**Hand-over after the customer visit: walking plush puppy**

The customer is a consumer toy brand that has its goods made under contract. It wants a grey plush puppy with an oversized head, long ears, a collar with a yellow bow, and a leash. When a toddler tugs the leash, the puppy walks on its four legs, wags its tail and yaps for some seconds. They plan 200,000 a year, for children from twelve months.

What they ask:

- It stands about 160 mm high and weighs 210 g with its cells, so that a toddler can carry it.
- It runs on two AAA cells (3 V; up to 10.5 mm across and 44.5 mm long) and draws about 0.6 W while walking. Only a tool may open the battery room. Cells put in the wrong way round must do no harm.
- It walks at 40 mm/s or more on smooth indoor floors, and must not tip over under its big head.
- A tug of a quarter of its weight must start it, whether the child walks ahead of it or behind.
- The leash is at least 400 mm long. Toy rules ask that a leash over 220 mm comes apart when it catches.
- Toddlers will hold a leg while it walks. That must not damage it.

Toy-safety loads, which it must survive without shedding pieces:

- 90 N on each eye and on the leash's anchorage
- 110 N on the back of the head
- 0.34 N m on a leg about its hip, and 67 N sideways on a paw

No piece that comes off may fit into the 31.7 mm small-parts cylinder.

The outside must feel like a soft toy everywhere a child hugs it. The brand will judge the first samples on the walk and the face.

**Design reasoning**

## What the floor and the child ask

Walking is the light case. The toddler sets the strength: 67 N on a paw about 35 mm below its hip is 2.3 N m, many times what walking needs. The head is large, so weight and balance come next.

| Choice | Taken | Weighed against it | Why that loses |
|---|---|---|---|
| Gait | stiff swinging legs, paws that roll one way only | legs that lift their feet | the puppy would balance on two diagonal paws with 3.6 mm treads |
| Drive | one motor, two opposed cranks | a motor for each side | 24 g more, and nothing keeps the sides in step |
| Reduction | crown gear and two spur stages, about 70% efficient | a 32:1 worm, about 40% | crank torque falls from 13 to 8 mN m |

## Legs that stay on the floor

The hips lie 25 mm ahead of and behind the crankshaft, at its height. Each crank pin, on a 3 mm radius, drives a front leg 12 mm above its hip and a rear leg 12 mm below. Diagonal legs therefore swing together, and all four paws stay down.

A link of √(25² + 12² − 3²) = 27.57 mm, made 27.55 mm, centres the swing at 16° each way. A fifth link wags the tail by about 15° each way.

The roller's axle lies 34.9 mm from the hip, so a swing carries it 2 × 34.9 × sin 16° = 19 mm. Each paw has a 12 mm roller with a soft tyre, a 16-tooth ratchet and a sprung pawl. It rolls on the forward swing and locks on the backward one. Catching a tooth can cost π × 12/16 = 2.4 mm, which leaves about 17 mm a step.

The sole rises 17° toward toe and heel. It still clears a flat floor by about 2 mm at full swing.

## Torque, and a leg that is held

The motor is a flat-sided 130 size: 0.59 mN m at 2,900 rpm. Stages of 30/10, 30/10 and 36/10 give 32.4:1.

- Crank speed: 2,900/32.4 = 90 rpm.
- Crank torque: 0.59 × 32.4 × 0.7 = 13 mN m.
- Needed to lift the body over its legs: 2.43 N × 34.9 mm × 0.28²/2 = 3.3 mN m. The rest is for friction and for the cloth at the hips.

The motor idles at 3,600 rpm, so it stalls near 3 mN m, or about 69 mN m at the crank. A twisted leg can send back more. The output gear therefore drives its hub through six ramps under a 4 N spring: 4 N × 4.2 mm × 2.2 (ramp slope with friction of 0.2) = 37 mN m. My target is 40. At 40, the last gear pair carries 40/9 = 4.4 N, or about 14 MPa in the pinion's teeth.

If a leg is forced further, the ends of a slot in the body's flank catch its link pin, about 0.5 mm beyond normal travel.

## Hips that take the sideways pull

Each leg turns on a 9 mm boss of the body shell and is kept by a washer-head screw. The paw load bends the boss to 67 × 34.9/71 mm³ = 33 MPa. With the flank's own bending I estimate 42 MPa, against a yield of about 55 in PC/ABS. The boss therefore stands on a 12 mm shoulder, on a thickened pad between two upright ribs. This is the tightest spot in the structure. ABS yields at about 45 MPa and would leave a margin of 7%, too small for a safety load. PC/ABS leaves 55/42, or 31%; it costs more and adds 3 g.

## A tug that switches

The leash loops through a lever that stands out of the nape. A ribbon rising ahead or behind lifts it, and its lug presses a microswitch. The ribbon pulls about 27 mm from the pivot and the lug acts at 5.8 mm, so a tug of 0.5 N puts 0.5 × 27/5.8 = 2.3 N on the plunger.

The slot's lips stop the lever after 6°, which gives 5.8 × 0.105 = 0.6 mm at a plunger with 0.7 mm of travel. Play matters here, so the pivot bores and the switch's pegs are set toward each other by 0.15 mm in all. A 90 N upward pull bends the lever at the lip to 90 × 12/24 mm³ = 45 MPa; acetal yields at about 65.

## A big head on a narrow neck

The head is a hollow core in two halves, 1.1 and 1.2 mm thick, with windows under the ears. Its floor closes round a 30 mm groove in the neck, and two keys stop it turning.

I estimate 60 g for the head, about 20 mm ahead of the front hips: 1,200 g mm. Motor and cells lie low and to the rear, and alone give 24 × 66 + 23 × 40 = 2,500 g mm the other way.

The 110 N push acts 44 mm above the neck's groove and loads its flange with about 150 N. Ribs on the floor and round the upper screw post spread that.

## Pieces, materials and processes

At 200,000 a year, moulds and dies pay for themselves.

| Pieces | Material | Process | What it asks of the shape |
|---|---|---|---|
| Body shells, head core, gearbox, legs, soles, tray, door, eyes, leash grip | ABS; PC/ABS for the body shells | injection moulding | draft, thin ribs, cored posts |
| Motor pinion, middle gear, clutch hub, cranks, pawls, tail lever, leash anchor | acetal | injection moulding | flat, axial or bent partings |
| Crown and output gears, links, tail rod, rollers, eye washers | PA6 | injection moulding | runs against acetal at gears and cranks |
| Tyres | TPE | moulded over the rollers | ratchet teeth key them |
| Crankshaft | C10C steel | cold heading, rolled knurl | 2.5 mm square |
| Cell contacts | phosphor bronze, nickel plated | stamping | folded faces, lanced barbs |
| Springs | spring steel | coiling | – |
| Circuit board | FR4 | etching, machine placing | notches for the shells' ribs |
| Skin, belly flap, ears and nose | plush, tricot and black cloth | cutting, shaping, sewing | 1.1 mm room over the shells |
| Collar, leash and hand loop; bow | ribbon; felt | hot cutting; die cutting | – |

Bought parts are the motor, speaker, switches, plugs and sockets, cells, screws, pins, the door's insert and retaining washer, neck tie, filling, and the leash's breakaway clasp. The belly flap's hook tape and the board's small components, which aren't drawn, are bought too.

## Power and leads

On the board, a resettable fuse guards the supply, and two back-to-back transistors block reversed cells. A slide switch in the belly works their gates. A controller runs motor and speaker for some seconds after a tug, then stops, which also ends a stall.

Leads are 28 AWG and end in keyed plugs at the board's head. The motor's pair is pressed into forks on the gearbox, clear of the cranks. No lead crosses a moving joint.

## Assembly and service

1. Lay gears, clutch, motor and tail lever in one gearbox half, and screw on the other. Press on the right crank; hang the tail rod and left links.
2. Put gearbox, battery tray with board, speaker, switch and leash lever into the left shell. Plug in, add the right links and close the right shell with four screws.
3. Screw on the legs, pull on the body's skin and tie it at the neck.
4. Screw on the soles with their rollers; they clamp the sleeves' hems. Add the tail.
5. Close the head core round the neck. Pull on the head's skin with its eyes already staked, and sew the last seams. Add the collar, the bow, sewn on by both wings, and the leash with its clasp and hand loop. Last, sew the belly's flap on by its front edge.

The owner lifts the belly's flap, which hook tape holds shut, and changes cells behind a door with one captive screw. The soles unscrew to reach the rollers. Anything deeper means opening a seam.

## Check against the brief

| Target | Verdict |
|---|---|
| About 160 mm high | met: about 157 mm to the crown |
| 210 g | missed: about 248 g estimated |
| Two AAA, tool to open | met: M2 screw; the bay is 22 mm wide for 2 × 10.5 = 21 mm, and 51.3 mm long, which leaves 51.3 − 44.5 − 2.4 (contacts) = 4.4 mm for the spring |
| 0.6 W | to be tested: the motor takes about 0.36 W |
| Reversed cells | to be tested: blocked by transistors |
| 40 mm/s | to be tested: 17 mm × 2 × 1.5 turns/s = 50 mm/s, less on tired cells |
| No tipping | to be tested: static balance is positive |
| Tug of a quarter of its weight | to be tested: about 0.2 N expected, against 0.5 N. The switch's order must still specify that it closes within 2.3 N and 0.6 mm |
| Leash of 400 mm, comes apart | length met at about 410 mm to the end of the hand loop; release to be tested. A clasp at the hand loop would open only that loop, so it lies about 197 mm from the anchor, which leaves 410 − 197 = 213 mm on the child's side; both are under 220. The loop is sewn shut: it is about 270 mm round, too small for a child's head. Both lengths under pull, and the pull that parts them, are to be tested |
| Held leg | to be tested: clutch torque depends on friction |
| 90 N on eyes and leash | to be tested: an eye's stem sees 90/13 mm² = 7 MPa, but the cloth decides |
| 110 N on head | to be tested; the stress in flange and floor under the 150 N must be worked out first |
| 0.34 N m and 67 N on a leg | to be tested on shells moulded in PC/ABS: about 42 MPa at the hip, against 55 |
| Small parts | to be tested: the felt bow's 3.5 mm waist is weak, so both its wings are sewn to the collar. The leash's parted end could roll up small enough to fit, so a stiff round grip, 36 mm across against the cylinder's 31.7, is sewn to its hand loop |
| Soft to hug | to be tested: plush covers the shells, and a plush flap of 28 × 77 mm covers the battery tray's 25 × 73 mm in the belly, all but a buttonhole for the switch. The soles are bare. Trunk and head have only 1 mm of cloth over hard shells; if they feel hard, padding must be added |
| Wag, yap and face | to be tested: the tail's drive is drawn, but sound and running time rest on the controller's program, which the model doesn't include; the brand judges the face |

I would keep the extra 38 g rather than thin the hips or the head; the customer has to say whether that weight will do. The paws are open below, so fluff can reach the ratchets. That stays open: if it jams the pawls on the samples, the ratchets need a shield, which isn't in the model yet.

## What comes next

The customer's answer on weight must come before moulds are cut.

design.py (build123d, millimetres) builds the pieces and their assembly, and ends with product, the parts list, where each made piece names the folder of its shop programs. Its other words: bodies: what moves as one, the first standing still; joins: how the copies of a body hold; joints: a tree, each at 0 in the pose drawn; holds_by: the pair that keeps a setting, or hand, or load; stops: copies that meet at the end of a range; loops: pins that close a linkage; couples: gears, screws, belts and cables; followers: pushed along until they touch; rolls: how it runs on the floor; springs: their two ends; cables: drawn only; order: each copy with the way it comes from, and how far; show: about six seconds of the product at work; along: threaded on before the wire is fixed; slings: cloth or cord fast to two bodies; in_place: wound, tied or threaded where it sits; yearly: how many are made in a year; spec: the ratings, loads, sizes and flows of such a product; turn: leaves its place by turning; drives: what moves each axis. Part 1 of 3:

FILE: design.py
"""Walking plush puppy: one motor rocks four legs and the tail through a gearbox, two cranks and five links.

The puppy looks along -y, its left side is +x, and the crankshaft lies over y = 0.
"""
import math
import random
from bisect import bisect
from itertools import accumulate

from build123d import *


# ---------------------------------------------------------------- skeleton
HIP_Y, HIP_Z = 25, 40  # the hips lie this far ahead of and behind the crankshaft, at its height
LEG, LEG_ARM = 40.9, 12  # from the hip to the roller's tread, and to the link's pin
CRANK_R, CRANK_ANGLE = 3, 120  # the left crank stands so far round from +y, the right one opposite
TAIL_Y, TAIL_ARM_Z, TAIL_ARM = 40, 54.5, 12.6  # the tail's upright axis, and its arm
LINK_L, ROD_L = 27.55, 42.4  # the legs swing 16 degrees each way, the tail 15
NECK_Y, NECK_Z, NECK_TILT, NECK_R = -26, 63, 18, 21.5  # the middle of the collar; the neck leans forward
NECK = Location((0, NECK_Y, NECK_Z), (NECK_TILT, 0, 0))  # the head's pieces are drawn in this frame
X, Y, Z, FAR = Vector(1, 0, 0), Vector(0, 1, 0), Vector(0, 0, 1), 150

# ---------------------------------------------------------------- fur and face
CLOTH, LINING = 1, 0.4  # plush with its pile laid flat, and the tricot inside the ears
FLANK = 23  # half the trunk's width over the fur
# Trunk: y, belly, back, half width, fullness
TRUNK = [(-45, 34, 42, 4, 2.4), (-43.5, 26, 50, 11, 2.6), (-39, 18, 57, 18, 2.9), (-31, 14, 62, 22, 3.3), (-20, 13, 64, FLANK, 3.6),
         (36, 13, 64, FLANK, 3.6), (47, 14, 63, 22, 3.4), (55, 19, 58, 18, 3), (59.5, 27, 51, 11, 2.7), (61, 35, 43, 4, 2.4)]
NECK_DOWN = 22  # the neck reaches so far into the trunk
# Necks over the collar, as (radius, height): the fur is gathered into a groove of the shells
FUR_NECK = [(NECK_R, 4), (19, 6), (19, 10)]
FUR_NECK_ROOM = [(NECK_R - CLOTH, 3.5), (18, 5.5), (18, 12)]
TIE_HIGH = 7.9
# Head, along the neck's axis from the collar: height, half width, back, front
HEAD = [(3.2, 23, 23, 23), (7, 30, 28, 32), (14, 37, 34, 40), (26, 43, 40, 46), (42, 46, 43, 46), (56, 46, 43, 42),
        (70, 43, 40, 36), (81, 37, 33, 29), (89, 28, 24, 20), (94, 16, 14, 11), (95.5, 5, 5, 3)]
HEAD_FULL = 2.2
EYE_X, EYE_FRONT, EYE_HIGH, EYE_SPLAY, EYE_RISE = 22, 35.3, 56.7, 24, 20  # the middle of an eye's seat, and where it looks
EYE_D, EYE_RIM, EYE_DOME, EYE_WALL = 22, 2.5, 4, 1.8
EYE_STEM, EYE_HOLE, EYE_SINK, EYE_RING = 4, 5.2, 0.25, (8.4, 10.6)  # rim and ring are drawn into the pile
EYE_WASHER_D, EYE_WASHER_H, EYE_STAKE_D, EYE_STAKE_H = 12, 1.8, 6.4, 1.5  # its stem is melted down over a washer behind the cloth
EYE_PEG, EYE_PEG_D, EYE_PEG_HOLE = 7.4, 2, 2.8  # a peg so far above the stem keeps the lashes upright
LID_R, LID_H, LID_ARC = (10.2, 12.3), 3.7, (-16, 112)  # the lid stands as a round bead over the dome's edge
LASH = [(-7, 8), (0, 12.4), (8.5, 10), (12.8, 2), (13.4, -3.5)]  # the upper lid, from the inner corner outward
LASH_TIPS = [(15, -5.5), (13.2, -6.6), (13.8, -8.6), (11.8, -8.6), (11.4, -10.8), (8.5, -8.5), (6, -6)]
MUZZLE_HIGH, MUZZLE_FOOT = 32, 31  # its middle over the collar, and its hem ahead of the neck's axis
# Muzzle: ahead of the neck's axis, half width, below and above its middle
MUZZLE = [(MUZZLE_FOOT - 4, 26.5, 19, 19.5), (45, 26.5, 19, 19.5), (51, 24.5, 17, 18), (55, 19, 13, 15), (57.5, 11, 7, 9), (58.5, 3, 0, 4)]
MUZZLE_FULL, DART_W, DART_DEEP = 2.3, 0.8, 0.35  # a seam runs from the nose to the chin
NOSE = [(0, 15), (6, 14), (10, 10.5), (6.5, 3.5), (0, 1)]  # half its outline, from the muzzle's middle
# Ear, from its root down: along, front edge, rear edge, height of the pile's body
EAR = [(0, -12, 0, 0), (1, -16, 5, 10), (7, -22, 11, 18), (18, -27, 20, 25), (34, -28, 36, 30), (50, -32, 36, 29), (67, -39, 29, 24), (80, -38, 21, 18), (88, -30, 11, 10), (90, -23, 1, 0)]
EAR_ROOT, EAR_FLARE, EAR_YAW = (33.7, -42, 145.7), 13.5, 12
EAR_WALL, EAR_WRAP, LINING_DISH = 0.7, 12, 0.55  # the pile rolls so many degrees round the edge; the lining is dished to clear the head
LOCK_ROWS, LOCK_FILES, LOCK_HIGH, LOCK_FALL = 18, 40, (1.4, 2.5), (0.3, 0.8)  # the long hairs stand as locks
SLEEVE_SEAM, SOLE_TOP, HIP_OPENING = 27, 4.9, (33.4, 14.4)  # a sleeve is sewn into the body's fur round that opening
ROCKER_FLAT, ROCKER_ANGLE = 4.5, 17
# Leg sleeve: height over the tread, back and front from the hip, inner and outer face from the middle of the trunk, fullness
SLEEVE = [(2.5, -10.5, 11, 19.5, 44, 3), (6, -13.5, 14.5, 17.5, 46, 3), (11, -14, 16, 17.3, 46, 2.7), (19, -13.5, 17, 20.3, 43.5, 2.6), (28, -14, 15, 22.6, 40.5, 2.6),
          (41, -13, 13, 22.6, 37, 2.6), (51, -11, 11, 22.6, 34.5, 2.6), (58, -7, 7, 22.8, 32, 2.6), (61, -2.5, 2.5, 24.5, 29.5, 2.6)]
TAIL_FUR = [(3.8, -9), (3.8, 0), (4.6, 9), (5.8, 18), (5.1, 23), (1.9, 27)]  # its inside, as (radius, length)
COLLAR_W, RIBBON, COLLAR_GAP = 6, 0.5, 34  # its ends lie so many degrees apart, on both sides of the leash anchor
BOW_W, BOW_H, BOW_KNOT, BOW_T = 16, 9, 3.5, 2

# ---------------------------------------------------------------- leash
LEASH_W, LEASH_LOW = 15, 1.5  # it lies coiled on its lower edge
PULL = 90  # newtons that its anchorage and the eyes bear, as toy rules ask
LEASH_Y, LEASH_DROP_X = 21, 53  # where it crosses the back, and where it hangs beside the left legs
LEASH_HEM_Y, LEASH_SHOULDER_X, LEASH_ELBOW_Z, MITRE_R = 28, 30, 42, 0.8
# The coil on the floor, corner by corner: x, y, radius. The clasp lies between the first two; the last stretch is sewn to the ribbon beside it and shuts the hand loop
COIL = [(LEASH_DROP_X, 65, 9), (126, 25, 9), (116, -14, 20), (120, -42, 1.5), (84, -44, 30), (61, -20, 24), (68, 12, 20), (93, 37, 9), (113, 24, 4),
        (104, 16, 6), (84, 18, 14), (69, 2, 6), (117.1, -26, 3), (118.6, -36.9, 0)]
CLASP_Z, CLASP_D, CLASP_L, CLASP_GRIP, CLASP_SLOT, GATHER = 12.5, 8, 11.5, 5, 5, 8  # the ribbon is gathered to the slot's width
CLASP_FROM = 44  # the socket begins so far past the coil's first corner, which leaves under 220 mm of leash on either side
HAND_GRIP_D, HAND_GRIP_T, HAND_GRIP_Z = 36, 2.5, 18.5  # too big for the small-parts cylinder, which is 31.7 across

# ---------------------------------------------------------------- mouldings and screws
DRAFT, PLAY, RUN, GRIP = 0.75, 0.1, 0.2, 0.06  # degrees; play of seats and of what moves; interference under a knurl
SCREW_D, SCREW_PITCH, SCREW_PILOT, SCREW_CLEAR, SCREW_HEAD, SCREW_HIGH = 2.3, 1, 1.8, 2.5, 4.4, 1.9
BOSS_D, WELL_D, WELL_BOSS_D, WELL_FLOOR, SPIGOT_D, SPIGOT_L = 4.8, 4.8, 7.2, 3, 3.7, 1.2
SHELL_SCREW_L, CASE_SCREW_L, SOLE_SCREW_L = 10, 16, 8
# Washer-head screws: diameter, length, head, its height, washer
HIP_SCREW, CRANK_SCREW = (2.6, 8, 5, 2, 11), (2, 6, 3.6, 1.7, 6)
RIB, LEAD = 1.1, 0.4  # ribs, and the lead-in of pegs and bores

# ---------------------------------------------------------------- motor and gears
MOTOR_D, MOTOR_FLATS, MOTOR_L, MOTOR_CAP, MOTOR_BOSS_D, MOTOR_BOSS_H, MOTOR_BACK_H = 20.4, 15.4, 25.1, 4, 6.15, 1.6, 2.1  # 130 size
MOTOR_SHAFT, MOTOR_SHAFT_L, MOTOR_TAB, MOTOR_TAB_OFF, MOTOR_TAB_L, MOTOR_HOLES = 2, 11.8, 7.6, 1.7, 3.4, 12.4
MOTOR_RPM, MOTOR_TORQUE = 2900, 0.00059  # under load at 3 V, N m
MODULE, PRESSURE, SHIFT, DEPTH = 0.5, 20, 0.3, 2.45  # pinions are shifted out, wheels in; the teeth are so many modules deep
BACKLASH, CROWN_BACKLASH = 0.14, 0.2  # it comes off the wheels' teeth only
MESH_IN, AXLE_PLAY, JOURNAL_PLAY = 0.1, 0.05, 0.15  # the seats lie so much closer than the pitch circles, since the teeth push the gears apart through their play
PINION, CROWN, MIDDLE, OUTPUT = 10, 30, 30, 36
RATIO, EFFICIENCY, CLUTCH_SLIP = CROWN * MIDDLE * OUTPUT / PINION ** 3, 0.7, 0.04  # the clutch slips at three times the rated torque, and half the stall
CROWN_Y = 12.5
MOTOR_Y = CROWN_Y + 3.8 + MOTOR_SHAFT_L  # the can's face; the shaft ends short of the crown's pinion
CROWN_TO_MIDDLE, MIDDLE_TO_CRANK = (MODULE * (PINION + wheel) / 2 - MESH_IN for wheel in (MIDDLE, OUTPUT))
MIDDLE_Y = (CROWN_Y ** 2 + MIDDLE_TO_CRANK ** 2 - CROWN_TO_MIDDLE ** 2) / (2 * CROWN_Y)
MIDDLE_Z = HIP_Z + math.sqrt(MIDDLE_TO_CRANK ** 2 - MIDDLE_Y ** 2)
PINION_FROM, PINION_W = MOTOR_Y - CROWN_Y - 9.7, 4.5  # on the motor's shaft
# Places across the puppy, as x from and to
CROWN_RING, CROWN_TEETH_X, CROWN_DISC_X, CROWN_HUB_X, CROWN_PINION_X = (7.2, 8.5), 2.25, (3.3, 4.6), 5.2, -0.8
GEAR_BORE, GEAR_POST = 2.1, (2, 2.5)  # crown and middle gear run free; the post that keeps the latter off the crown, and its distance from the axle
MIDDLE_WHEEL_X, MIDDLE_PINION_X, OUTPUT_X = (-0.6, 1.6), -5, (-4.7, -2.1)
AXLE_D, AXLE_L, SHAFT_SQUARE, SHAFT_CORNER, SHAFT_L = 2, 16, 2.5, 0.4, 21
CLUTCH_D, CLUTCH_SLEEVE_D, CLUTCH_SLEEVE_X, RAMPS, RAMP_H, RAMP_ROOT, RAMP_TOP, RAMP_FROM = 10.6, 5, 0.5, 6, 0.7, 1.6, 0.6, 3.3
CLUTCH_SPRING, SPRING_SPIGOT_X = dict(wire=0.5, outer=6.3, active_coils=4, free_length=13.2), 4.6
CRANK_X, JOURNAL_D, WEB_X, WEB_D, CRANK_PIN_D, CRANK_PIN_X = 6.1, 6.4, (9.6, 11.4), 11.6, 4.2, 17.4
ROD_X, FRONT_LINK_X, REAR_LINK_X = (11.6, 13.2), 13.4, 15.4
LINK_T, LINK_W, LINK_EYE, LINK_PIN_D, LINK_PIN_CORE, LINK_PIN_L, ROD_W = 1.8, 6, 7.6, 5.4, 2.2, 14.8, 4.4
TAIL_ARM_D, TAIL_ARM_TIP = 3, 3.6  # the arm runs on beyond its ball, so that the rod cannot come off

# ---------------------------------------------------------------- gearbox
CASE_ROOM, CASE_WALL, GEAR_ROOM = 7.8, 1.1, 0.5
CASE_X, CASE_TOP = CASE_ROOM + CASE_WALL, HIP_Z + MOTOR_D / 2 + 0.05 + CASE_WALL
TAIL_BOSS, TAIL_SEAT = (4, 7), CASE_TOP + 1.5  # the halves close round the neck of the tail lever's foot
CASE_SCREWS, CASE_LUG_D = [(-8.6, 49.4), (22, 31.6), (22, 48.4)], 5.6
CASE_PEGS, PEG_D, PEG_L, PEG_GUSSETS = [(4, 54), (46, 38)], 2.6, 3, 20  # four gussets spread so wide under each peg's post in the shell
FORKS_Y, FORK_Z, FORK_L = (10, 29, 46), 30.6, 2.6  # the motor's leads are pressed into these, clear of crank and links

# ---------------------------------------------------------------- body shells and head core
SHELL_OUT, SHELL_WALL = CLOTH + PLAY, 1.2
CORE_WALL, CORE_CAP = {1: 1.1, -1: 1.2}, 1.5  # of the face and of the back; the core is thicker at its top, where it is knocked
SHELL_NECK = [(NECK_R - SHELL_OUT, 3.4), (17.9, 5.4), (17.9, 10.2), (15, 10.35), (15, 13.3), (17.5, 13.45), (17.5, 14.85), (13, 15.05)]
SHELL_NECK_ROOM = [(NECK_R - SHELL_OUT - SHELL_WALL, 2.7), (16.4, 4.7), (16.4, 8.7), (13.5, 8.9), (13.5, 16)]
SHELL_NECK_MID = [(NECK_R - SHELL_OUT - SHELL_WALL / 2, 3), (17.1, 5), (17.1, 9.5), (14.2, 9.6), (14.2, 16)]
CORE_FLOOR, CORE_HOLE, NECK_KEY = 10.5, 30.3, 3
FLOOR_T, FLOOR_RIM, FLOOR_FLAT, KEELS_X, KEEL_ANGLE = 2.5, 1.8, 21, (-10, 0, 10), 30  # the floor thins outward from that radius, and ribs tie it to the wall
GUSSET_ANGLE = 25  # at which the gussets spread from the upper screw's post to the wall
EAR_WINDOW, EYE_WINDOW = (52, 48, 18.5), (1.3, 15.5)  # its middle, its height and its depth in each half; how far over the stem it lies, and its diameter
SQUEEZE = 110  # newtons that the head bears, as toy rules ask
SHELL_SCREWS, CORE_SCREWS = [(-39, 57), (-15.5, 35), (24, 56.3), (49, 24.5)], [(-22, 14.9), (22, 14.9), (0, 86)]
HIP_D, HIP_SHOULDER_D, HIP_CORING, LEG_X = 9, 12, (5.4, 22.6), (24.4, 32.1)  # the shoulder is cored from inside, so wide and so far
HIP_PAD_D, HIP_PAD_X, HIP_RIBS, HIP_RIB = (23, 31), (18.6, 20.8), 17, 2.4  # the flank thickens toward each hip, between two upright ribs
TWIST, LEG_PULL = 0.34, 67  # N m that a leg bears about its hip, and newtons across its paw, as toy rules ask
PIN_SLOT = (13.1, 6.5)  # where a link's pin passes the flank; its ends stop a leg that is forced
GRILLE, GRILLE_W, GRILLE_H = [30.8, 34.4, 38, 41.6, 45.2], 8, 1.8

# ---------------------------------------------------------------- legs
LEG_WEB, LEG_RIM, SHANK_W, LEG_HUB_D, LEG_ARM_X = 1.5, 1.8, 13, 8.4, 29.4  # the arm over the hip is thinner
LEG_CORINGS, LEG_CORING_D = [(4, -7.2), (2.6, 7.2)], 2  # pairs of blind holes between hub and link holes
ROLLER_X, ROLLER_D, ROLLER_W, TYRE_W, ROLLER_AXLE_L = 31.7, 12, 7, 3.6, 10
FOOT_L, FOOT_W, FOOT_T, FOOT_LOW = 24.6, 10.3, 1.3, SOLE_TOP + 0.8  # foot and sole squeeze the sleeve's hem by a fifth
POCKET, HOOD_WALL = (5.15, 7.5, 14.2), 1.2  # the foot's room for the sole's cheeks: half its width and length, and its roof over the tread
RATCHET_TEETH, RATCHET_R, RATCHET_AT = 16, (3.9, 4.7), 92  # the pawl meets a tooth so that the load draws it in
PAWL_AT, PAWL_W, PAWL_HUB_D, PAWL_PIN_D, PAWL_SWING = (5.4, 6), 1.5, 3.4, 1.5, (-11, 1)  # its pivot lies so far behind and above the roller's
PAWL_SEAT, PAWL_TAB = 6.5, (1.1, 1.3)  # its spring stands so high over the roller's axle, on a tab
PAWL = [(-0.05, 4), (1.5, 4.75), (4.8, 4.8), (4.8, 7.4), (1.4, PAWL_SEAT), (-1.2, PAWL_SEAT), (-1.2, 5.6), (-0.1, 5.1)]  # its finger, from the roller's axle
PAWL_SPRING, PAWL_FITTED = dict(wire=0.15, outer=2.2, active_coils=12, free_length=5.6), 4.5  # 0.05 N at rest, 0.09 on a tooth's tip
SOLE_T, SOLE_SCREWS = 1.5, 15.4
CHEEK = [(-7.3, 8), (-6.5, 8.8), (0.5, 8.8), (3.3, 13.9), (6.5, 13.9), (7.3, 13.1)]  # the top of the sole's cheeks, which carry axle and pawl

# ---------------------------------------------------------------- cells, board, speaker
CELL_D, CELL_L, CELL_X, CELL_Z = 10.3, 44.3, 5.45, 20.5  # IEC R03 (AAA)
STRIP, LEAF_R, LEAF_ANGLE, LEAF_L, LEAF_W, FOLD_Z, TAB_W, TAB_TOP = 0.2, 0.4, 180, 7, 5.4, 16.1, 2.4, 30.5  # a contact's face is folded back over its barb, and bottoms on its plate before it would yield
LEAF_REACH, LEAF_GIVE = 2 * (STRIP + LEAF_R), 0.3  # a plus pole presses its face back so far
CELL_SPRING, CELL_FITTED = dict(wire=0.4, outer=3.8, active_coils=6, free_length=8.8), 4.9  # within each minus pole's flat: about 2.5 N on a cell of 43.3, and 4 on one of 44.5
BAY_X, BAY_FRONT, BAY_TOP, TRAY_LOW, TRAY_WALL = 11, -11, 26, 13.2, 1.3
BAY_BACK = BAY_FRONT + CELL_L + 2 * LEAF_REACH + CELL_FITTED - LEAF_GIVE
BARB_Z, BARB_W, BARB_L, BARB_ANGLE = 24.8, 2, 5.4, 7  # lanced from a contact; it catches in a notch of the bay's wall
LIP_GAP, LIP_H, LIP_W = 0.25, 2.5, 3.8  # a lip under the roof holds the contact against that wall, on both sides of its barb, so that it cannot tilt out of the notch
TRAY_NOSE_X, TRAY_NOSE_Y, FIN_Z, FIN_T, FIN_X, FIN_L, FINS_Y = 9.2, -31, 17.6, 1.3, 14.8, 6, (-4, 30)
DOOR_Z, DOOR_SCREW_Y, DOOR_BOSS_Z, TONGUE_W, DOOR_TAB_W = (13.4, 14.9), -16, 16.2, 7.6, 4.2
DOOR_RIBS = [(-10.2, 1.9), (0, 2.6), (10.2, 1.9)]  # x, height; they stiffen the door and cradle the cells
BOARD_Y, BOARD_T, BOARD_W, BOARD_Z, BOARD_FOOT, BOARD_HEAD = -23, 1, 13, (15.8, 46), (7.3, 19.5), (8, 55.5)
BOARD_NOTCHES, BOARD_NOTCH, SWITCH_Z = (23.5, 37), 1.6, 18.3
# The board's sockets: x and z of their pins' middle, their ways, and whether they face the chest (1) or the rump (-1). No two on one face are alike.
SOCKETS = {"motor": (-3.7, 48.2, 2, -1), "cells": (2.9, 48.2, 3, -1), "speaker": (-3.7, 52.6, 2, 1), "trigger": (2.9, 52.6, 3, 1)}
WIRE_D = 1  # 28 AWG
SPEAKER_Y, SPEAKER_Z, SPEAKER_RIBS = -35.6, 38, (-9.5, 0, 9.5)

# ---------------------------------------------------------------- leash anchor and tail
# The anchor is a lever that stands out of the nape. A leash that rises from it, ahead or behind, lifts it with 0.2 N, a tenth of the puppy's weight.
ANCHOR_Y, ANCHOR_Z, ANCHOR_W, ANCHOR_T, ANCHOR_LIFT = -22, 66.5, 21, 3.8, 6  # its pivot, and the degrees that it lifts
ANCHOR_STEM, ANCHOR_FLARE, ANCHOR_EYE_Y, ANCHOR_EYE, ANCHOR_BAR = 10, (-4.2, -1), 1, 2.2, 3.8  # the stem flares to the eye for the ribbon, and its bar
ANCHOR_PIN_D, ANCHOR_PIN_X, ANCHOR_POST_D = 3.7, (8, 13.5), 7
PIVOT_IN, TRIGGER_IN = 0.1, 0.05  # the anchor's bores and the switch's pegs are set so far toward each other, since the plunger pushes the two apart through their play
ANCHOR_LUG, ANCHOR_LUG_W, ANCHOR_LUG_AT = 2.4, 4, (ANCHOR_Y - 3.1, ANCHOR_Z + 5.8)  # it stands before the trigger switch's plunger
LEASH_SLOT, LEASH_SLIT_Y = (ANCHOR_Z - ANCHOR_T / 2, ANCHOR_Z + ANCHOR_T / 2 + 1.6), -8.2  # the slot's lips are the lever's stops
TAIL_SHAFT_D, TAIL_FOOT_D, TAIL_FLANGE, TAIL_COLLAR, TAIL_KNEE, TAIL_LEAN, TAIL_PEG_L = 4, 3, (4.4, CASE_TOP - 0.95, CASE_TOP), (6.4, 59.6, 60.8), 66.5, 40, 8
TAIL_SPRING, TAIL_SPRING_FROM, TAIL_BARBS = dict(wire=0.55, outer=5, active_coils=20, free_length=TAIL_FUR[-1][1]), 1.5, (2.6, 4.2, 5.8)

# ---------------------------------------------------------------- bought units
SPEAKER_D, SPEAKER_H, SPEAKER_RIM, SPEAKER_RIM_H, SPEAKER_TRAY, SPEAKER_FLOOR, SPEAKER_CUP, SPEAKER_VENT = 28, 5, 2, 0.6, 2.6, 22, 13.5, 2.2
MICRO_L, MICRO_H, MICRO_T, MICRO_BELOW, MICRO_PITCH, MICRO_HOLE = 12.8, 6.5, 5.8, 1.5, 6.5, 2
MICRO_PLUNGER_X, MICRO_PLUNGER_D, MICRO_FREE, MICRO_TRAVEL, MICRO_PIN_PITCH, MICRO_PIN_L = -1.5, 1.6, 5.9, 0.7, 5.08, 3.5
SLIDE_L, SLIDE_W, SLIDE_H, SLIDE_TRAVEL, SLIDE_LEVER = 8.6, 4.4, 4.5, 2, (2, 1.5, 4)
ZH_PITCH, ZH_HOLE, ZH_DEEP, ZH_HIGH, ZH_WALL, ZH_FLOOR, ZH_PLUG = 1.5, 0.7, (-1.3, 2.2), 4.5, 0.5, 1.2, 5.8  # JST ZH
INSERT_D, INSERT_L, RETAINER_D, RETAINER_T, DOOR_SCREW_D, DOOR_SCREW_L, DOOR_SCREW_HEAD = 3, 4, 4, 0.3, 2, 5, (4, 1.6)
CLUTCH_FITTED = CRANK_X - OUTPUT_X[1]
STRIDE = 2 * 2 * (LEG - ROLLER_D / 2) * CRANK_R / LEG_ARM  # two steps to a turn of the crank
TRIGGER_Y, TRIGGER_Z = ANCHOR_LUG_AT[0] - MICRO_FREE, ANCHOR_LUG_AT[1] + MICRO_PLUNGER_X  # midway between the trigger switch's holes
EYE_STEM_L = CLOTH - EYE_SINK + EYE_WASHER_H
DOOR_SEAT_Z, DOOR_TAB_Z = DOOR_BOSS_Z - 1.2, (DOOR_Z[1] - 0.4, DOOR_Z[1] + 0.9)


# ---------------------------------------------------------------- lofted bodies
def oval_point(turn, power):
    """A point on the unit half oval: power 2 is an ellipse, 4 nearly square."""
    return math.copysign(abs(math.cos(turn)) ** (2 / power), math.cos(turn)), round(math.sin(turn), 12) ** (2 / power)


def section(x, y0, y1, z0, z1, n, mid, slope, side):
    """The outline across X at x: y0 to y1 wide at height mid, z0 to z1 high. Both halves lean in from mid by slope, the draft."""
    y, half, edges = (y0 + y1) / 2, (y1 - y0) / 2, []
    for high in (z1 - mid, z0 - mid):
        lean = min(slope * abs(high), 0.6 * half)
        fine = [Vector(x, y + (half - lean * r) * c, mid + high * r) for c, r in (oval_point(k * math.pi / 400, n) for k in range(401))]
        run = [0, *accumulate((b - a).length for a, b in zip(fine, fine[1:]))]
        spots = [(bisect(run, s := run[-1] * k / 12) - 1, s) for k in range(1, 12)]
        points = [fine[0], *(fine[i] + (fine[i + 1] - fine[i]) * ((s - run[i]) / (run[i + 1] - run[i])) for i, s in spots), fine[-1]]
        ways = [Vector(0, -lean, way * high).normalized() * (run[-1] / 12) for way in (1, -1)]
        edges.append(Edge.make_spline(points, ways, parameters=list(range(13)), scale=False))
    return Wire([edges[side < 0], Edge.make_line((x, y0, mid), (x, y1, mid))] if side else edges)


def even(rows, count=24):
    """Rows at even steps, on curves that pass through the given ones and never overshoot them."""
    steps = [math.hypot(b[0] - a[0], max(abs(v - u) for u, v in zip(a[1:5], b[1:5]))) for a, b in zip(rows, rows[1:])]
    rates = [[(v - u) / h for u, v in zip(a, b)] for a, b, h in zip(rows, rows[1:], steps)]
    slopes = [rates[0], *([2 * p * q / (p + q) if p * q > 0 else 0 for p, q in zip(a, b)] for a, b in zip(rates, rates[1:])), rates[-1]]
    out = []
    for i in range(count):
        s, k = i * sum(steps) / (count - 1), 0
        while k < len(steps) - 1 and s > steps[k]:
            s, k = s - steps[k], k + 1
        t, h = s / steps[k], steps[k]
        out.append([(1 + 2 * t) * (1 - t) ** 2 * a + t * (1 - t) ** 2 * h * p + t * t * (3 - 2 * t) * b + t * t * (t - 1) * h * q for a, b, p, q in zip(rows[k], rows[k + 1], slopes[k], slopes[k + 1])])
    return out


def sunk(rows, wall):
    """The rows of the surface that lies wall under the given one."""
    out = []
    for k, row in enumerate(rows):
        a, b = rows[max(k - 1, 0)], rows[min(k + 1, len(rows) - 1)]
        grows = [way * (b[i] - a[i]) / (b[0] - a[0]) for i, way in zip(range(1, 5), (-1, 1, -1, 1))]
        mean = sum(grows) / 4
        along = wall * (1 if k == 0 else -1 if k == len(rows) - 1 else mean / math.hypot(1, mean))
        out.append([row[0] + along, *(v + way * (g * along - wall * math.hypot(1, g)) for v, g, way in zip(row[1:5], grows, (-1, 1, -1, 1))), *row[5:]])
    return out


def body(rows, at, wall=0.0, side=0, past=0.0, draft=1.0):
    """A smooth solid along at's X through rows (x, y0, y1, z0, z1, fullness, mid), wall under their surface.
    side: 1 or -1 gives only the half above or below mid, which reaches past beyond it."""
    rows = [(*r[:6], r[6] - side * past) for r in sunk(even(rows), wall)]
    near = [(rows[max(k - 1, 0)], rows[min(k + 1, len(rows) - 1)]) for k in range(len(rows))]
    steep = [min(math.hypot(1, max(abs(b[1] - a[1]), abs(b[2] - a[2])) / (b[0] - a[0])), 4) for a, b in near]
    return Solid.make_loft([at * section(*r, math.tan(math.radians(draft)) * s, side) for r, s in zip(rows, steep)])


def rod(plane, d, start, end, draft=0.0):
    """A round solid along the plane's normal, d across at start; it narrows by draft toward end."""
    at = Plane(plane.origin + plane.z_dir * start, plane.x_dir, plane.z_dir * math.copysign(1, end - start))
    length = abs(end - start)
    return Solid.make_cone(d / 2, d / 2 - length * math.tan(math.radians(draft)), length, at) if draft else Solid.make_cylinder(d / 2, length, at)


def block(xs, ys, zs):
    """A box between two values on each axis."""
    return Solid.make_box(*(abs(b - a) for a, b in (xs, ys, zs)), Plane((min(xs), min(ys), min(zs))))


def across(y, z):
    """The plane whose normal runs across the puppy through y, z."""
    return Plane((0, y, z), (0, 1, 0), (1, 0, 0))


def rib(ys, zs, tip, root=FLANK):
    """A rib along x that has the given section at its tip and thickens by the draft toward its root."""
    grow = abs(root - tip) * math.tan(math.radians(DRAFT))
    return Solid.make_loft([Wire.make_polygon([(x, y, z) for y, z in ((ys[0] - g, zs[0] - g), (ys[1] + g, zs[0] - g), (ys[1] + g, zs[1] + g), (ys[0] - g, zs[1] + g))]) for x, g in ((tip, 0), (root, grow))], True)


def polar(radius, degrees):
    return radius * math.cos(math.radians(degrees)), radius * math.sin(math.radians(degrees))


def about(middle, size):
    return middle - size / 2, middle + size / 2


def turned(profile):
    """A solid of revolution about z through (radius, z) points, shut at both ends."""
    return Solid.revolve(Face(Wire.make_polygon([(r, 0, z) for r, z in [(0, profile[0][1]), *profile, (0, profile[-1][1])]])), 360, Axis.Z)


def peg(plane, d, start, end, lead=LEAD, draft=0.0):
    """A rod whose end is chamfered."""
    at, length = Plane(plane.origin + plane.z_dir * start, plane.x_dir, plane.z_dir * math.copysign(1, end - start)), abs(end - start)
    tip = d / 2 - (length - lead) * math.tan(math.radians(draft))
    return at.location * turned([(d / 2, 0), (tip, length - lead), (tip - lead, length)])


def bore(plane, d, start, end, lead=LEAD, draft=0.0):
    """The room of a hole whose mouth, at start, is chamfered."""
    at, length = Plane(plane.origin + plane.z_dir * start, plane.x_dir, plane.z_dir * math.copysign(1, end - start)), abs(end - start)
    return at.location * turned([(d / 2 + lead, 0), (d / 2, lead), (d / 2 - (length - lead) * math.tan(math.radians(draft)), length)])


def prism(corners, along):
    """A flat outline through the given points, carried along a vector."""
    return Solid.extrude(Face(Wire.make_polygon(corners)), along)


def handed(part, side, plane=Plane.YZ):
    """The left piece (1), or its mirror image (-1)."""
    return part if side > 0 else mirror(part, plane)


# ---------------------------------------------------------------- fur and face
def trunk(wall, neck, past=0.0):
    """The left half of trunk and neck, wall under the fur's surface."""
    half = body([(y, z0, z1, -w, w, n, 0) for y, z0, z1, w, n in TRUNK], Plane.YZ, wall, 1, past)
    return half + (NECK * turned([(NECK_R - wall, wall - NECK_DOWN), *neck]) & block((-past, FAR), (-FAR, FAR), (0, FAR)))


def belly_opening(grow, zs):
    """The left half of the battery tray's plan, grown all round, between two heights."""
    return [rib((front - grow, back + grow), zs, x + grow, -1) for x, front, back in ((BAY_X + TRAY_WALL, BAY_FRONT - TRAY_WALL, BAY_BACK + TRAY_WALL), (TRAY_NOSE_X, TRAY_NOSE_Y, BAY_FRONT))]


def pin_slots():
    """The ways of the two links' pins through the left flank."""
    drop = LEG_ARM * (1 - math.cos(CRANK_R / LEG_ARM)) / 2
    with BuildSketch(Plane.YZ.offset(FRONT_LINK_X)) as slots:
        with Locations((-HIP_Y, HIP_Z + LEG_ARM - drop), (HIP_Y, HIP_Z - LEG_ARM + drop)):
            SlotOverall(*PIN_SLOT)
    return slots.sketch


def tail_hole():
    return rod(Plane((0, TAIL_Y, 0)), TAIL_SHAFT_D + 2, TAIL_ARM_Z, TAIL_KNEE + 5)


def leash_slit(less=0.0):
    """Where the leash anchor leaves the fur of the nape."""
    return block(about(0, FAR), (LEASH_SLIT_Y + less, 0), (LEASH_SLOT[0] - 0.4 + less, LEASH_SLOT[1] + 0.6 - less))


def hip_opening(at, less=0.0):
    """The opening of body fur and inner sleeve round the hip at y, z: its boss and the link's pin pass through."""
    with BuildSketch(Plane.YZ) as opening:
        with Locations(at):
            SlotOverall(*(size - 2 * less for size in HIP_OPENING), rotation=90)
    return Solid.extrude(opening.sketch.face(), X * 2 * FAR).moved(Pos(-FAR, 0, 0))


def hip_openings(less=0.0):
    return [hip_opening((y, HIP_Z), less) for y in (-HIP_Y, HIP_Y)]


def make_body_fur(side):
    with BuildPart() as fur:
        add(trunk(0, FUR_NECK))
        add(belly_opening(0.3 + CLOTH, (TRAY_LOW + 0.2, FIN_Z + 2)))  # the hem round the tray, which is glued to the shell
        split(bisect_by=Plane.YZ)
        add(trunk(CLOTH, FUR_NECK_ROOM, 0.2), mode=Mode.SUBTRACT)
        add([*belly_opening(0.3, (0, FIN_Z + 2)), tail_hole(), leash_slit(), *hip_openings()], mode=Mode.SUBTRACT)
    return handed(fur.part, side)


def eye_seat(side):
    """The plane on which the left (1) or right (-1) eye lies, in the neck's frame."""
    splay, rise = math.radians(EYE_SPLAY), math.radians(EYE_RISE)
    look = Vector(side * math.sin(splay), -math.cos(splay) * math.cos(rise), math.cos(splay) * math.sin(rise))
    return Plane((side * EYE_X, -EYE_FRONT, EYE_HIGH), Vector(0, math.sin(rise), math.cos(rise)).cross(look), look)


def eye_holes(depth, holes):
    """Holes (how far over the stem, diameter) for each eye, in a layer that lies depth under its seat."""
    return [rod(Plane(eye_seat(s).from_local_coords((0, up, -depth)), z_dir=-Y), d, -FAR, FAR) for s in (1, -1) for up, d in holes]


def stem_holes(less=0.0):
    return eye_holes(CLOTH / 2, [(0, EYE_HOLE - 2 * less), (EYE_PEG, EYE_PEG_HOLE - 2 * less)])


def head(side, wall, past=0.0):
    """The front (1) or back (-1) half of the head, wall under the fur's surface."""
    half = body([(h, -w, w, -back, front, HEAD_FULL, 0) for h, w, back, front in HEAD], Plane((0, 0, 0), (0, 0, 1), (0, -1, 0)), wall, side, past)
    return half.cut(*(rod(eye_seat(s), 3 * EYE_D, -wall, EYE_D) for s in (1, -1))) if side > 0 else half


MUZZLE_AXIS = Plane((0, 0, MUZZLE_HIGH), (0, -1, 0), (0, 0, 1))


def muzzle(wall):
    """The muzzle, wall under the fur's surface, in the neck's frame; it runs on behind its hem."""
    return body([(ahead, -w, w, -below, above, MUZZLE_FULL, (above - below) / 2) for ahead, w, below, above in MUZZLE], MUZZLE_AXIS, wall, draft=0)


def muzzle_plug(grow, start, draft=0.0):
    """The muzzle's outline, grown all round and carried forward from start."""
    _, w, below, above = MUZZLE[0]
    ends = [(start, grow), (start + FAR / 2, grow + FAR / 2 * math.tan(math.radians(draft)))]
    return Solid.make_loft([MUZZLE_AXIS * section(x, -w - g, w + g, -below - g, above + g, MUZZLE_FULL, (above - below) / 2, 0, 0) for x, g in ends], True)


def make_head_fur(side):
    with BuildPart() as fur:
        add(head(side, 0))
        add(head(side, CLOTH, 0.2), mode=Mode.SUBTRACT)
        add(rod(Plane.XY, 2 * NECK_R, 0, TIE_HIGH), mode=Mode.SUBTRACT)
        if side > 0:
            add([muzzle_plug(0, NECK_R), *stem_holes()], mode=Mode.SUBTRACT)
    return fur.part


def dart():
    """The groove that the stitches under the nose draw into the pile."""
    return block(about(0, DART_W), (-FAR, -MUZZLE[1][0]), (0, MUZZLE_HIGH + NOSE[-1][1] - 0.3)) - muzzle(DART_DEEP)


def make_muzzle():
    with BuildPart() as fur:
        add(muzzle(0))
        add([muzzle(CLOTH), dart()], mode=Mode.SUBTRACT)
        split(bisect_by=Plane.XZ.offset(MUZZLE_FOOT))
    return fur.part


def make_filling():
    with BuildPart() as wad:
        add(muzzle(CLOTH + 0.05))
        split(bisect_by=Plane.XZ.offset(MUZZLE_FOOT))
    return wad.part


def nose_outline():
    with BuildSketch(Plane.XZ.offset(MUZZLE_FOOT)) as outline:
        with BuildLine():
            Spline(*((x, MUZZLE_HIGH + z) for x, z in NOSE + [(-x, z) for x, z in NOSE[-2:0:-1]]), periodic=True)
        make_face()
    return outline.sketch


def make_nose():
    with BuildPart() as nose:
        extrude(nose_outline(), FAR, (0, -1, 0))
        add(muzzle(-CLOTH), mode=Mode.INTERSECT)
        add(muzzle(0), mode=Mode.SUBTRACT)
    return nose.part


def make_eye(side, staked=True):
    """One glossy moulding; iris and highlights are printed on it. Before it is staked, its head is a longer stem."""
    with BuildPart() as eye:
        with BuildSketch():
            with BuildLine():
                Spline(*LASH)
                Polyline(LASH[-1], *LASH_TIPS, LASH[0])
            make_face()
        extrude(amount=EYE_RIM - 0.3)
        with BuildSketch(Plane.XZ.rotated((0, 0, LID_ARC[0]))):
            with BuildLine():
                shoulder = LID_H - (LID_R[1] - LID_R[0]) / 2
                ThreePointArc((LID_R[0], shoulder), (sum(LID_R) / 2, LID_H), (LID_R[1], shoulder))
                Polyline((LID_R[1], shoulder), (LID_R[1], 0), (LID_R[0], 0), (LID_R[0], shoulder))
            make_face()
        revolve(revolution_arc=LID_ARC[1] - LID_ARC[0])
        for wall, mode in ((0, Mode.ADD), (EYE_WALL, Mode.SUBTRACT)):
            top, edge = (0, EYE_RIM + EYE_DOME - wall), (EYE_D / 2 - wall, EYE_RIM - wall / 3)
            with BuildSketch(Plane.XZ):
                with BuildLine():
                    Polyline(top, (0, 0), (edge[0], 0), edge)
                    TangentArc(top, edge, tangent=(1, 0))
                make_face()
            revolve(mode=mode)
        tail = 0 if staked else EYE_STAKE_H * (EYE_STAKE_D / EYE_STEM) ** 2
        add(rod(Plane.XY, EYE_STEM + 0.2, EYE_RIM + EYE_DOME - EYE_WALL / 2, -EYE_STEM_L - tail, 0.5))
        add(rod(Plane((0, EYE_PEG, 0)), EYE_PEG_D, EYE_RIM + EYE_WALL / 2, -EYE_WASHER_H, 0.5))
        add(rod(Plane.XY, EYE_RING[1], EYE_RIM + EYE_DOME - EYE_WALL, 0, 1) - rod(Plane.XY, EYE_RING[0], 0, EYE_RIM + EYE_DOME, 1))  # it pinches the cloth on the washer
        if staked:
            add(rod(Plane.XY, EYE_STAKE_D, -EYE_STEM_L, -EYE_STEM_L - EYE_STAKE_H))
        chamfer(eye.edges().group_by(Axis.Z)[0], 0.4)
    return handed(eye.part, side)


def make_eye_washer():
    with BuildPart() as washer:
        add(rod(Plane.XY, EYE_WASHER_D, 0, EYE_WASHER_H))
        add(rod(Plane.XY, EYE_STEM + RUN + PLAY / 2, 0, EYE_WASHER_H), mode=Mode.SUBTRACT)
    return washer.part


def ear_rings(wall):
    """The bare ear, wall under its surface, as rings of points from front edge to rear edge: x along it, y across, z off its rim."""
    rows, rings = sunk(even([(along, front, rear, -high, high) for along, front, rear, high in EAR], LOCK_ROWS + 1), wall), []
    for x, y0, y1, _, high in rows:
        high = max(high, 0)
        wrap = math.radians(EAR_WRAP) * high / max(row[-1] for row in rows)
        turns = [(math.pi + 2 * wrap) * k / LOCK_FILES - wrap for k in range(LOCK_FILES + 1)]
        rings.append([Vector(x, (y0 + y1) / 2 - (y1 - y0) / 2 * math.cos(t), round(high * (math.sin(t) + math.sin(wrap)) / (1 + math.sin(wrap)), 9)) for t in turns])
    return rings


def pile(wall):
    """The ear's rings with every other point drawn out, and down along the fall of the hair, to the tip of a lock."""
    bare, rings, dice = ear_rings(0), ear_rings(wall), random.Random(1)
    for i in range(1, LOCK_ROWS):
        for j in range(1 + i % 2, LOCK_FILES, 2):
            fall, beside = bare[i + 1][j] - bare[i][j], (bare[i][j + 1] - bare[i][j - 1]) / 2
            out = (bare[i + 1][j] - bare[i - 1][j]).cross(beside).normalized()
            full = min(i / 2, (LOCK_ROWS - i) / 4, j / 2.5, (LOCK_FILES - j) / 2.5, 1)  # the hair is shorter at the seam
            rings[i][j] += (fall * dice.uniform(*LOCK_FALL) + out * dice.uniform(*LOCK_HIGH) * beside.length) * full
    return rings


def spans(points):
    """A row of points as the poles of parabolas that run smoothly into each other."""
    ends = [points[0], *((a + b) / 2 for a, b in zip(points[1:-2], points[2:-1])), points[-1]]
    return list(zip(ends, points[1:-1], ends[1:]))


def rounded(rings):
    """The smooth surface that the rings of points steer, and the edge at which it ends."""
    files = zip(*(spans(ring) for ring in rings))
    surface = Shell([Face.make_bezier_surface([list(poles) for poles in patch]) for file in files for patch in zip(*(spans(line) for line in zip(*file)))])
    sides = (rings[0], [ring[-1] for ring in rings], rings[-1][::-1], [ring[0] for ring in rings[::-1]])
    return surface, Wire([Edge.make_bezier(*poles) for side in sides for poles in spans(side)])


def dish(wall):
    """The lining's rings: a shallow bowl whose edge meets the inside of the ear's."""
    rings, turns = [], [math.pi * k / 8 for k in range(9)]
    for ring in ear_rings(EAR_WALL + wall):
        middle, high = (ring[0] + ring[-1]) / 2, max(max(p.Z for p in ring) * LINING_DISH - wall * (1 - LINING_DISH), 0)
        rings.append([middle + (ring[0] - middle) * math.cos(t) + Vector(0, 0, round(high * math.sin(t), 9)) for t in turns])
    return rings


def cloth(outer, inner):
    """The solid between two surfaces that are given as rings."""
    (outside, outer_rim), (inside, inner_rim) = rounded(outer), rounded(inner)
    return Solid(Shell([*outside.faces(), *inside.faces(), Face(outer_rim, [inner_rim])]))


def make_ear(side):
    with BuildPart() as ear:
        add(handed(cloth(pile(0), pile(EAR_WALL)), side, Plane.XZ), clean=False)
    return ear.part


def make_ear_lining(side):
    with BuildPart() as lining:
        add(handed(cloth(dish(0), dish(LINING)), side, Plane.XZ), clean=False)
    return lining.part


def ear_place(side):
    """An ear hangs from the crown, flares out toward its tip and is turned a little forward."""
    x, y, z = EAR_ROOT
    return Location((side * x, y, z)) * Rotation(0, 0, -side * EAR_YAW) * Rotation(0, -side * EAR_FLARE, 0) * Plane((0, 0, 0), (0, 0, -1), (side, 0, 0)).location


TREAD = Plane((0, 0, -LEG))  # a leg's pieces are drawn about its hip, and measured up from here


def under(high):
    """All that lies under a paw's rocker, whose middle is so high over z = 0."""
    side = [(ROCKER_FLAT, high), (LEG, high + (LEG - ROCKER_FLAT) * math.tan(math.radians(ROCKER_ANGLE))), (LEG, high - LEG)]
    return prism([(-FAR / 2, y, z) for y, z in side + [(-y, z) for y, z in side[::-1]]], X * FAR)


def sleeve(half, wall, past=0.0):
    """The outer (1) or inner (-1) half of a left leg's sleeve, wall under the fur's surface."""
    return body([(*row, SLEEVE_SEAM) for row in SLEEVE], Plane(TREAD.origin, (0, 0, 1), (1, 0, 0)), wall, half, past, draft=0) - under(SOLE_TOP + wall - LEG)


def hem_opening():
    """The opening in a sleeve's hem, round the sole's cheeks and the bosses of its screws."""
    with BuildSketch(TREAD) as opening:
        with Locations((ROLLER_X, 0)):
            RectangleRounded(2 * (POCKET[0] + 0.4), 2 * (POCKET[1] + 0.3), 1)
            SlotCenterToCenter(SOLE_SCREWS, BOSS_D + 0.5)
    return Solid.extrude(opening.sketch.face(), Z * (SOLE_TOP + 3 * CLOTH))


def make_sleeve(half, side):
    with BuildPart() as fur:
        add(sleeve(half, 0))
        add(sleeve(half, CLOTH, 0.2), mode=Mode.SUBTRACT)
        add(hem_opening(), mode=Mode.SUBTRACT)
        if half < 0:
            add(hip_opening((0, 0)), mode=Mode.SUBTRACT)
    return handed(fur.part, side)


TAIL_AXIS = Plane((0, 0, TAIL_KNEE), (1, 0, 0), (0, *polar(1, 90 - TAIL_LEAN)))
BACK = max(row[2] for row in TRUNK)


def tail_room(grow):
    """The inside of the tail's fur, grown all round; it stands on the back."""
    with BuildPart() as room:
        root = TAIL_AXIS.offset(TAIL_SPRING_FROM)
        with BuildSketch(Plane(root.origin, X, -root.y_dir)):
            with BuildLine():
                inside = Edge.make_spline([Vector(p) for p in TAIL_FUR], [Y, -X])
                side = Spline(*(inside @ (k / 12) + (inside % (k / 12)).cross(Z) * grow for k in range(13)), tangents=(Y, -X))
                Polyline(side @ 1, (0, TAIL_FUR[-1][1] + grow), (0, TAIL_FUR[0][1]), side @ 0)
            make_face()
        revolve(axis=Axis(root.origin, root.z_dir))
        split(bisect_by=Plane.XY.offset(BACK))
    return room.part


def make_tail_fur():
    """A sock that is sewn to the back; its tip keeps the spring on its peg."""
    with BuildPart() as fur:
        add(tail_room(CLOTH))
        add(tail_room(0), mode=Mode.SUBTRACT)
    return fur.part


def make_belly_flap():
    """It hides the battery tray, and is sewn to the fur's hem along its front edge. A buttonhole lets the switch's lever through."""
    front, back = TRAY_NOSE_Y - 2, BAY_BACK + TRAY_WALL + 2
    with BuildPart() as flap:
        with BuildSketch(Plane.XY.offset(TRAY_LOW - CLOTH)):
            with Locations((0, (front + back) / 2)):
                RectangleRounded(2 * (BAY_X + TRAY_WALL + 1.7), back - front, 3)
        extrude(amount=CLOTH)
        add(block(about(0, SLIDE_LEVER[0] + SLIDE_TRAVEL + 3), about(BOARD_Y - BOARD_T - SLIDE_W / 2, SLIDE_LEVER[1] + 3), (0, TRAY_LOW)), mode=Mode.SUBTRACT)
    return flap.part


def make_collar():
    with BuildPart() as collar:
        with BuildSketch(Plane.XZ):
            with Locations((NECK_R + RIBBON / 2, 0)):
                Rectangle(RIBBON, COLLAR_W)
        revolve(revolution_arc=360 - COLLAR_GAP)
    return collar.part


def bow_outline():
    """Its corners, with their radii."""
    quarter = [(BOW_KNOT / 2, BOW_KNOT / 2), (BOW_W / 2, BOW_H / 2)]
    half = quarter + [(x, -y) for x, y in quarter[::-1]]
    return [(x, y, 0.8) for x, y in (half + [(-x, y) for x, y in half[::-1]])[::-1]]


def make_bow():
    with BuildPart() as bow:
        with BuildSketch() as outline:
            Polygon(*(corner[:2] for corner in bow_outline()), align=None)
            fillet(outline.vertices(), bow_outline()[0][2])
        extrude(amount=BOW_T)
    return bow.part


# ---------------------------------------------------------------- leash
def route(corners):
    """A ribbon's way from corner to corner (u, v, radius), as moves (feed, angle, radius, skew); left turns are positive."""
    legs = [Vector(b[:2]) - Vector(a[:2]) for a, b in zip(corners, corners[1:])]
    angles = [0, *(math.atan2(a.cross(b).Z, a.dot(b)) for a, b in zip(legs, legs[1:])), 0]
    cuts = [c[2] * math.tan(abs(angle) / 2) for c, angle in zip(corners, angles)]
    return [(leg.length - cuts[k] - cuts[k + 1], math.degrees(angles[k + 1]), corners[k + 1][2], 0) for k, leg in enumerate(legs)]


LEASH_START = Plane((0, LEASH_HEM_Y, ANCHOR_Z - (RIBBON + PLAY) / 2), (0, -1, 0), (0, 0, 1))
GATHERED = about(LEASH_LOW + LEASH_W / 2 - CLASP_Z, CLASP_SLOT)  # the edges of the end in the clasp, from the ribbon's middle


CLASP_WAY = (Vector(COIL[1][:2]) - Vector(COIL[0][:2])).normalized()


def in_clasp(along):
    """A corner for route, so far from the mouth of the clasp's socket."""
    at = Vector(COIL[0][:2]) + CLASP_WAY * (CLASP_FROM + along)
    return at.X, at.Y, 0


def leash_moves():
    """From its hem round the anchor's bar, through a mitre fold down the left side, through another onto its edge, and into the clasp."""
    (hem, main), (below, over) = about(ANCHOR_Z, RIBBON + PLAY), about(ANCHOR_Z, ANCHOR_T + RIBBON)
    front, back = ANCHOR_EYE_Y + ANCHOR_EYE - 2 * RIBBON, ANCHOR_EYE_Y + ANCHOR_EYE + ANCHOR_BAR + RIBBON
    creep, drop, top = math.pi * MITRE_R / math.sqrt(2), LEASH_DROP_X - 2 * MITRE_R, main + 2 * MITRE_R
    bight = [(LEASH_HEM_Y, hem, 0), (back + 3, hem, 1), (back, below, 1), (front, below, 1), (front, over, 1), (back, over, 1), (back + 3, main, 1), (LEASH_Y - creep, main, 0)]
    *sewn, (out, *_) = route([(-y, z, radius) for y, z, radius in bight])
    *hanging, (fall, *_) = route([(creep, top, 0), (LEASH_SHOULDER_X, top, 10), (drop, LEASH_ELBOW_Z, 16), (drop, LEASH_LOW + LEASH_W / 2 + creep, 0)])
    return [*sewn, (out, -180, MITRE_R, 45), *hanging, (fall, 180, MITRE_R, 45), *route([(LEASH_DROP_X, LEASH_Y + creep, 0), COIL[0], in_clasp(CLASP_GRIP)])]


def ribbon_section(at, along, wide, skew=0, edges=about(0, LEASH_W)):
    slant, up = wide + along * math.tan(math.radians(skew)), along.cross(wide) * (RIBBON / 2)
    return Wire.make_polygon([at + slant * edges[k] + up * s for k, s in ((0, -1), (1, -1), (1, 1), (0, 1))])


def ribbon(frame, moves):
    """A ribbon that starts at frame (its place, way and width) and ends in the clasp."""
    skewed = 0
    with BuildPart() as leash:
        for feed, angle, radius, skew in moves:
            at, along, wide = frame
            stations = [(0, skewed), (feed, skew)] if angle else [(0, 0), (feed - CLASP_GRIP - GATHER, 0), (feed - CLASP_GRIP, 0, GATHERED), (feed, 0, GATHERED)]
            add(Solid.make_loft([ribbon_section(at + along * run, along, wide, *how) for run, *how in stations], True), clean=False)
            if angle:
                at, line = at + along * feed, wide * math.cos(math.radians(skew)) + along * math.sin(math.radians(skew))
                centre = at + along.cross(wide) * math.copysign(radius, angle)
                creep = line * (radius * math.radians(abs(angle)) * math.tan(math.radians(skew)))
                turn = lambda v, k: v.rotate(Axis((0, 0, 0), line), -angle * k / 6)
                frames = [(centre + turn(at - centre, k) + creep * (k / 6), turn(along, k), turn(wide, k)) for k in range(7)]
                cuts = [ribbon_section(*f, skew) for f in frames]
                add(Solid.make_loft(cuts) if skew else Solid.revolve(Face(cuts[0]), abs(angle), Axis(centre, line * -math.copysign(1, angle))), clean=False)
                frame, skewed = frames[-1], skew
    return leash.part


def make_leash():
    return ribbon((LEASH_START.origin, LEASH_START.x_dir, LEASH_START.y_dir), leash_moves())


def make_hand_loop():
    """It is drawn from its sewn end back to the clasp."""
    way = (Vector(COIL[-2][:2]) - Vector(COIL[-1][:2])).normalized()
    return ribbon((Vector(*COIL[-1][:2], LEASH_LOW + LEASH_W / 2), way, -Z), route([*COIL[:0:-1], in_clasp(2 * CLASP_L - CLASP_GRIP)]))


def clasp_place():
    """The clasp's z runs on from the leash's end, its x points up."""
    return Plane(Vector(*in_clasp(0)[:2], CLASP_Z), (0, 0, 1), CLASP_WAY).location


def grip_place():
    """The grip stands flat against the hand loop's last long stretch, with its y up."""
    start, end = (Vector(corner[:2]) for corner in COIL[-3:-1])
    way = (end - start).normalized()
    off = way.cross(Z)
    return Plane((start + end) / 2 + off * (RIBBON / 2) + Z * HAND_GRIP_Z, way, off).location


def make_leash_grip():
    """A round tag that is sewn to the hand loop through four holes."""
    with BuildPart() as grip:
        add(rod(Plane.XY, HAND_GRIP_D, 0, HAND_GRIP_T))
        fillet(grip.edges().filter_by(GeomType.CIRCLE), 1)
        add([rod(Plane((x, y, 0)), 2, 0, HAND_GRIP_T, 0.5) for x in about(0, 12) for y in about(LEASH_LOW + LEASH_W / 2 - HAND_GRIP_Z, 6)], mode=Mode.SUBTRACT)
    return grip.part

def make_clasp(half):
    """A breakaway's socket (1), which is crimped on the leash, or its plug (-1), which is crimped on the hand loop."""
    with BuildPart() as clasp:
        add(rod(Plane.XY, CLASP_D, CLASP_L * (half < 0), CLASP_L * (1 + (half < 0))))
        ends = clasp.edges().filter_by(GeomType.CIRCLE).sort_by(Axis.Z)[::half]
        fillet(ends[-1], 1)
        fillet(clasp.edges().filter_by(GeomType.CIRCLE).sort_by(Axis.Z)[::half][0], 1.2)
        add(rod(Plane.XY, CLASP_D / 2, CLASP_L, CLASP_L - 4), mode=Mode.SUBTRACT if half > 0 else Mode.ADD)
        add(block(about(0, CLASP_SLOT), about(0, RIBBON), (0, CLASP_GRIP) if half > 0 else (2 * CLASP_L - CLASP_GRIP, 2 * CLASP_L)), mode=Mode.SUBTRACT)
    return clasp.part


# ---------------------------------------------------------------- gears, clutch and cranks: their z is the puppy's x
def half_tooth(teeth, radius):
    """Half the angle that an involute tooth takes at this radius."""
    pitch, angle, shift = MODULE * teeth / 2, math.radians(PRESSURE), SHIFT if teeth == PINION else -SHIFT
    here = math.acos(min(pitch * math.cos(angle) / radius, 1))
    thick = MODULE * (math.pi / 2 + 2 * shift * math.tan(angle)) - BACKLASH * (teeth != PINION)
    return math.degrees(thick / (2 * pitch) + math.tan(angle) - angle - math.tan(here) + here)


def tip_radius(teeth):
    return MODULE * (teeth / 2 + 1 + (SHIFT if teeth == PINION else -SHIFT))


def spur(teeth, zs):
    """A spur gear between two heights, with a tooth on +x."""
    tip = tip_radius(teeth)
    root = tip - DEPTH * MODULE
    base = max(MODULE * teeth / 2 * math.cos(math.radians(PRESSURE)), root + 0.1)
    with BuildSketch(Plane.XY.offset(min(zs))) as outline:
        with BuildLine():
            for k in range(teeth):
                point = lambda r, way, at=360 * k / teeth: polar(r, at + way * half_tooth(teeth, r))
                for way in (-1, 1):
                    Line(point(root, way), point(base, way))
                    ThreePointArc(point(base, way), point((base + tip) / 2, way), point(tip, way))
                Line(point(tip, -1), point(tip, 1))
                Line(point(root, 1), point(root, -1, 360 * (k + 1) / teeth))
        make_face()
    return Solid.extrude(outline.sketch.face(), (0, 0, max(zs) - min(zs)))


def crown_tooth():
    """A face tooth on +x. At each radius it is the rack that the motor's pinion rolls on there."""
    sections = []
    for radius in CROWN_RING:
        rolling = radius * PINION / CROWN
        slope = math.tan(math.acos(MODULE * PINION / 2 * math.cos(math.radians(PRESSURE)) / rolling))
        thick = 2 * math.pi * radius / CROWN - 2 * rolling * math.radians(half_tooth(PINION, rolling)) - CROWN_BACKLASH
        half = lambda z: thick / 2 + (min(z, tip_radius(PINION)) - rolling) * slope
        sections.append(Wire.make_polygon([(radius, s * half(z), z) for s, z in ((-1, CROWN_TEETH_X), (1, CROWN_TEETH_X), (1, CROWN_DISC_X[0]), (-1, CROWN_DISC_X[0]))]))
    return Solid.make_loft(sections, True)


def make_pinion():
    with BuildPart() as pinion:
        add(spur(PINION, (0, PINION_W)))
        add(rod(Plane.XY, MOTOR_SHAFT - GRIP, 0, PINION_W), mode=Mode.SUBTRACT)
        add(Solid.make_cone(MOTOR_SHAFT / 2 + 0.3, MOTOR_SHAFT / 2 - 0.1, 0.4), mode=Mode.SUBTRACT)
    return pinion.part


def make_crown_gear():
    with BuildPart() as gear:
        add([rod(Plane.XY, 2 * CROWN_RING[1] + 0.2, *CROWN_DISC_X), rod(Plane.XY, 2 * AXLE_D, CROWN_DISC_X[1], CROWN_HUB_X), spur(PINION, (CROWN_PINION_X, CROWN_DISC_X[0]))])
        with PolarLocations(0, CROWN):
            add(crown_tooth())
        add(rod(Plane.XY, GEAR_BORE, CROWN_PINION_X, CROWN_HUB_X), mode=Mode.SUBTRACT)
    return gear.part


def make_middle_gear():
    with BuildPart() as gear:
        add([spur(MIDDLE, MIDDLE_WHEEL_X), spur(PINION, (MIDDLE_PINION_X, MIDDLE_WHEEL_X[0]))])
        add(rod(Plane.XY, GEAR_BORE, MIDDLE_PINION_X, MIDDLE_WHEEL_X[1]), mode=Mode.SUBTRACT)
    return gear.part


def ramp(play):
    """One ramp tooth of the slip clutch, or with play its notch in the output gear."""
    low, root, top = OUTPUT_X[0], RAMP_ROOT / 2 + play, RAMP_TOP / 2
    outline = Wire.make_polygon([(RAMP_FROM - 2 * play, y, z) for y, z in ((-root, low), (root, low), (top, low + RAMP_H + play), (-top, low + RAMP_H + play))])
    return Solid.extrude(Face(outline), (CLUTCH_D / 2 - 0.2 - RAMP_FROM + 4 * play, 0, 0))


def make_output_gear():
    with BuildPart() as gear:
        add(spur(OUTPUT, OUTPUT_X))
        add(bore(Plane.XY, CLUTCH_SLEEVE_D + PLAY, *OUTPUT_X, 0.3), mode=Mode.SUBTRACT)
        with PolarLocations(0, RAMPS):
            add(ramp(0.04), mode=Mode.SUBTRACT)
    return gear.part


def square(less, zs):
    """The crankshaft's section, less all round, between two heights."""
    with BuildSketch(Plane.XY.offset(zs[0])) as outline:
        RectangleRounded(SHAFT_SQUARE - less, SHAFT_SQUARE - less, SHAFT_CORNER - less / 2)
    return Solid.extrude(outline.sketch.face(), (0, 0, zs[1] - zs[0]))
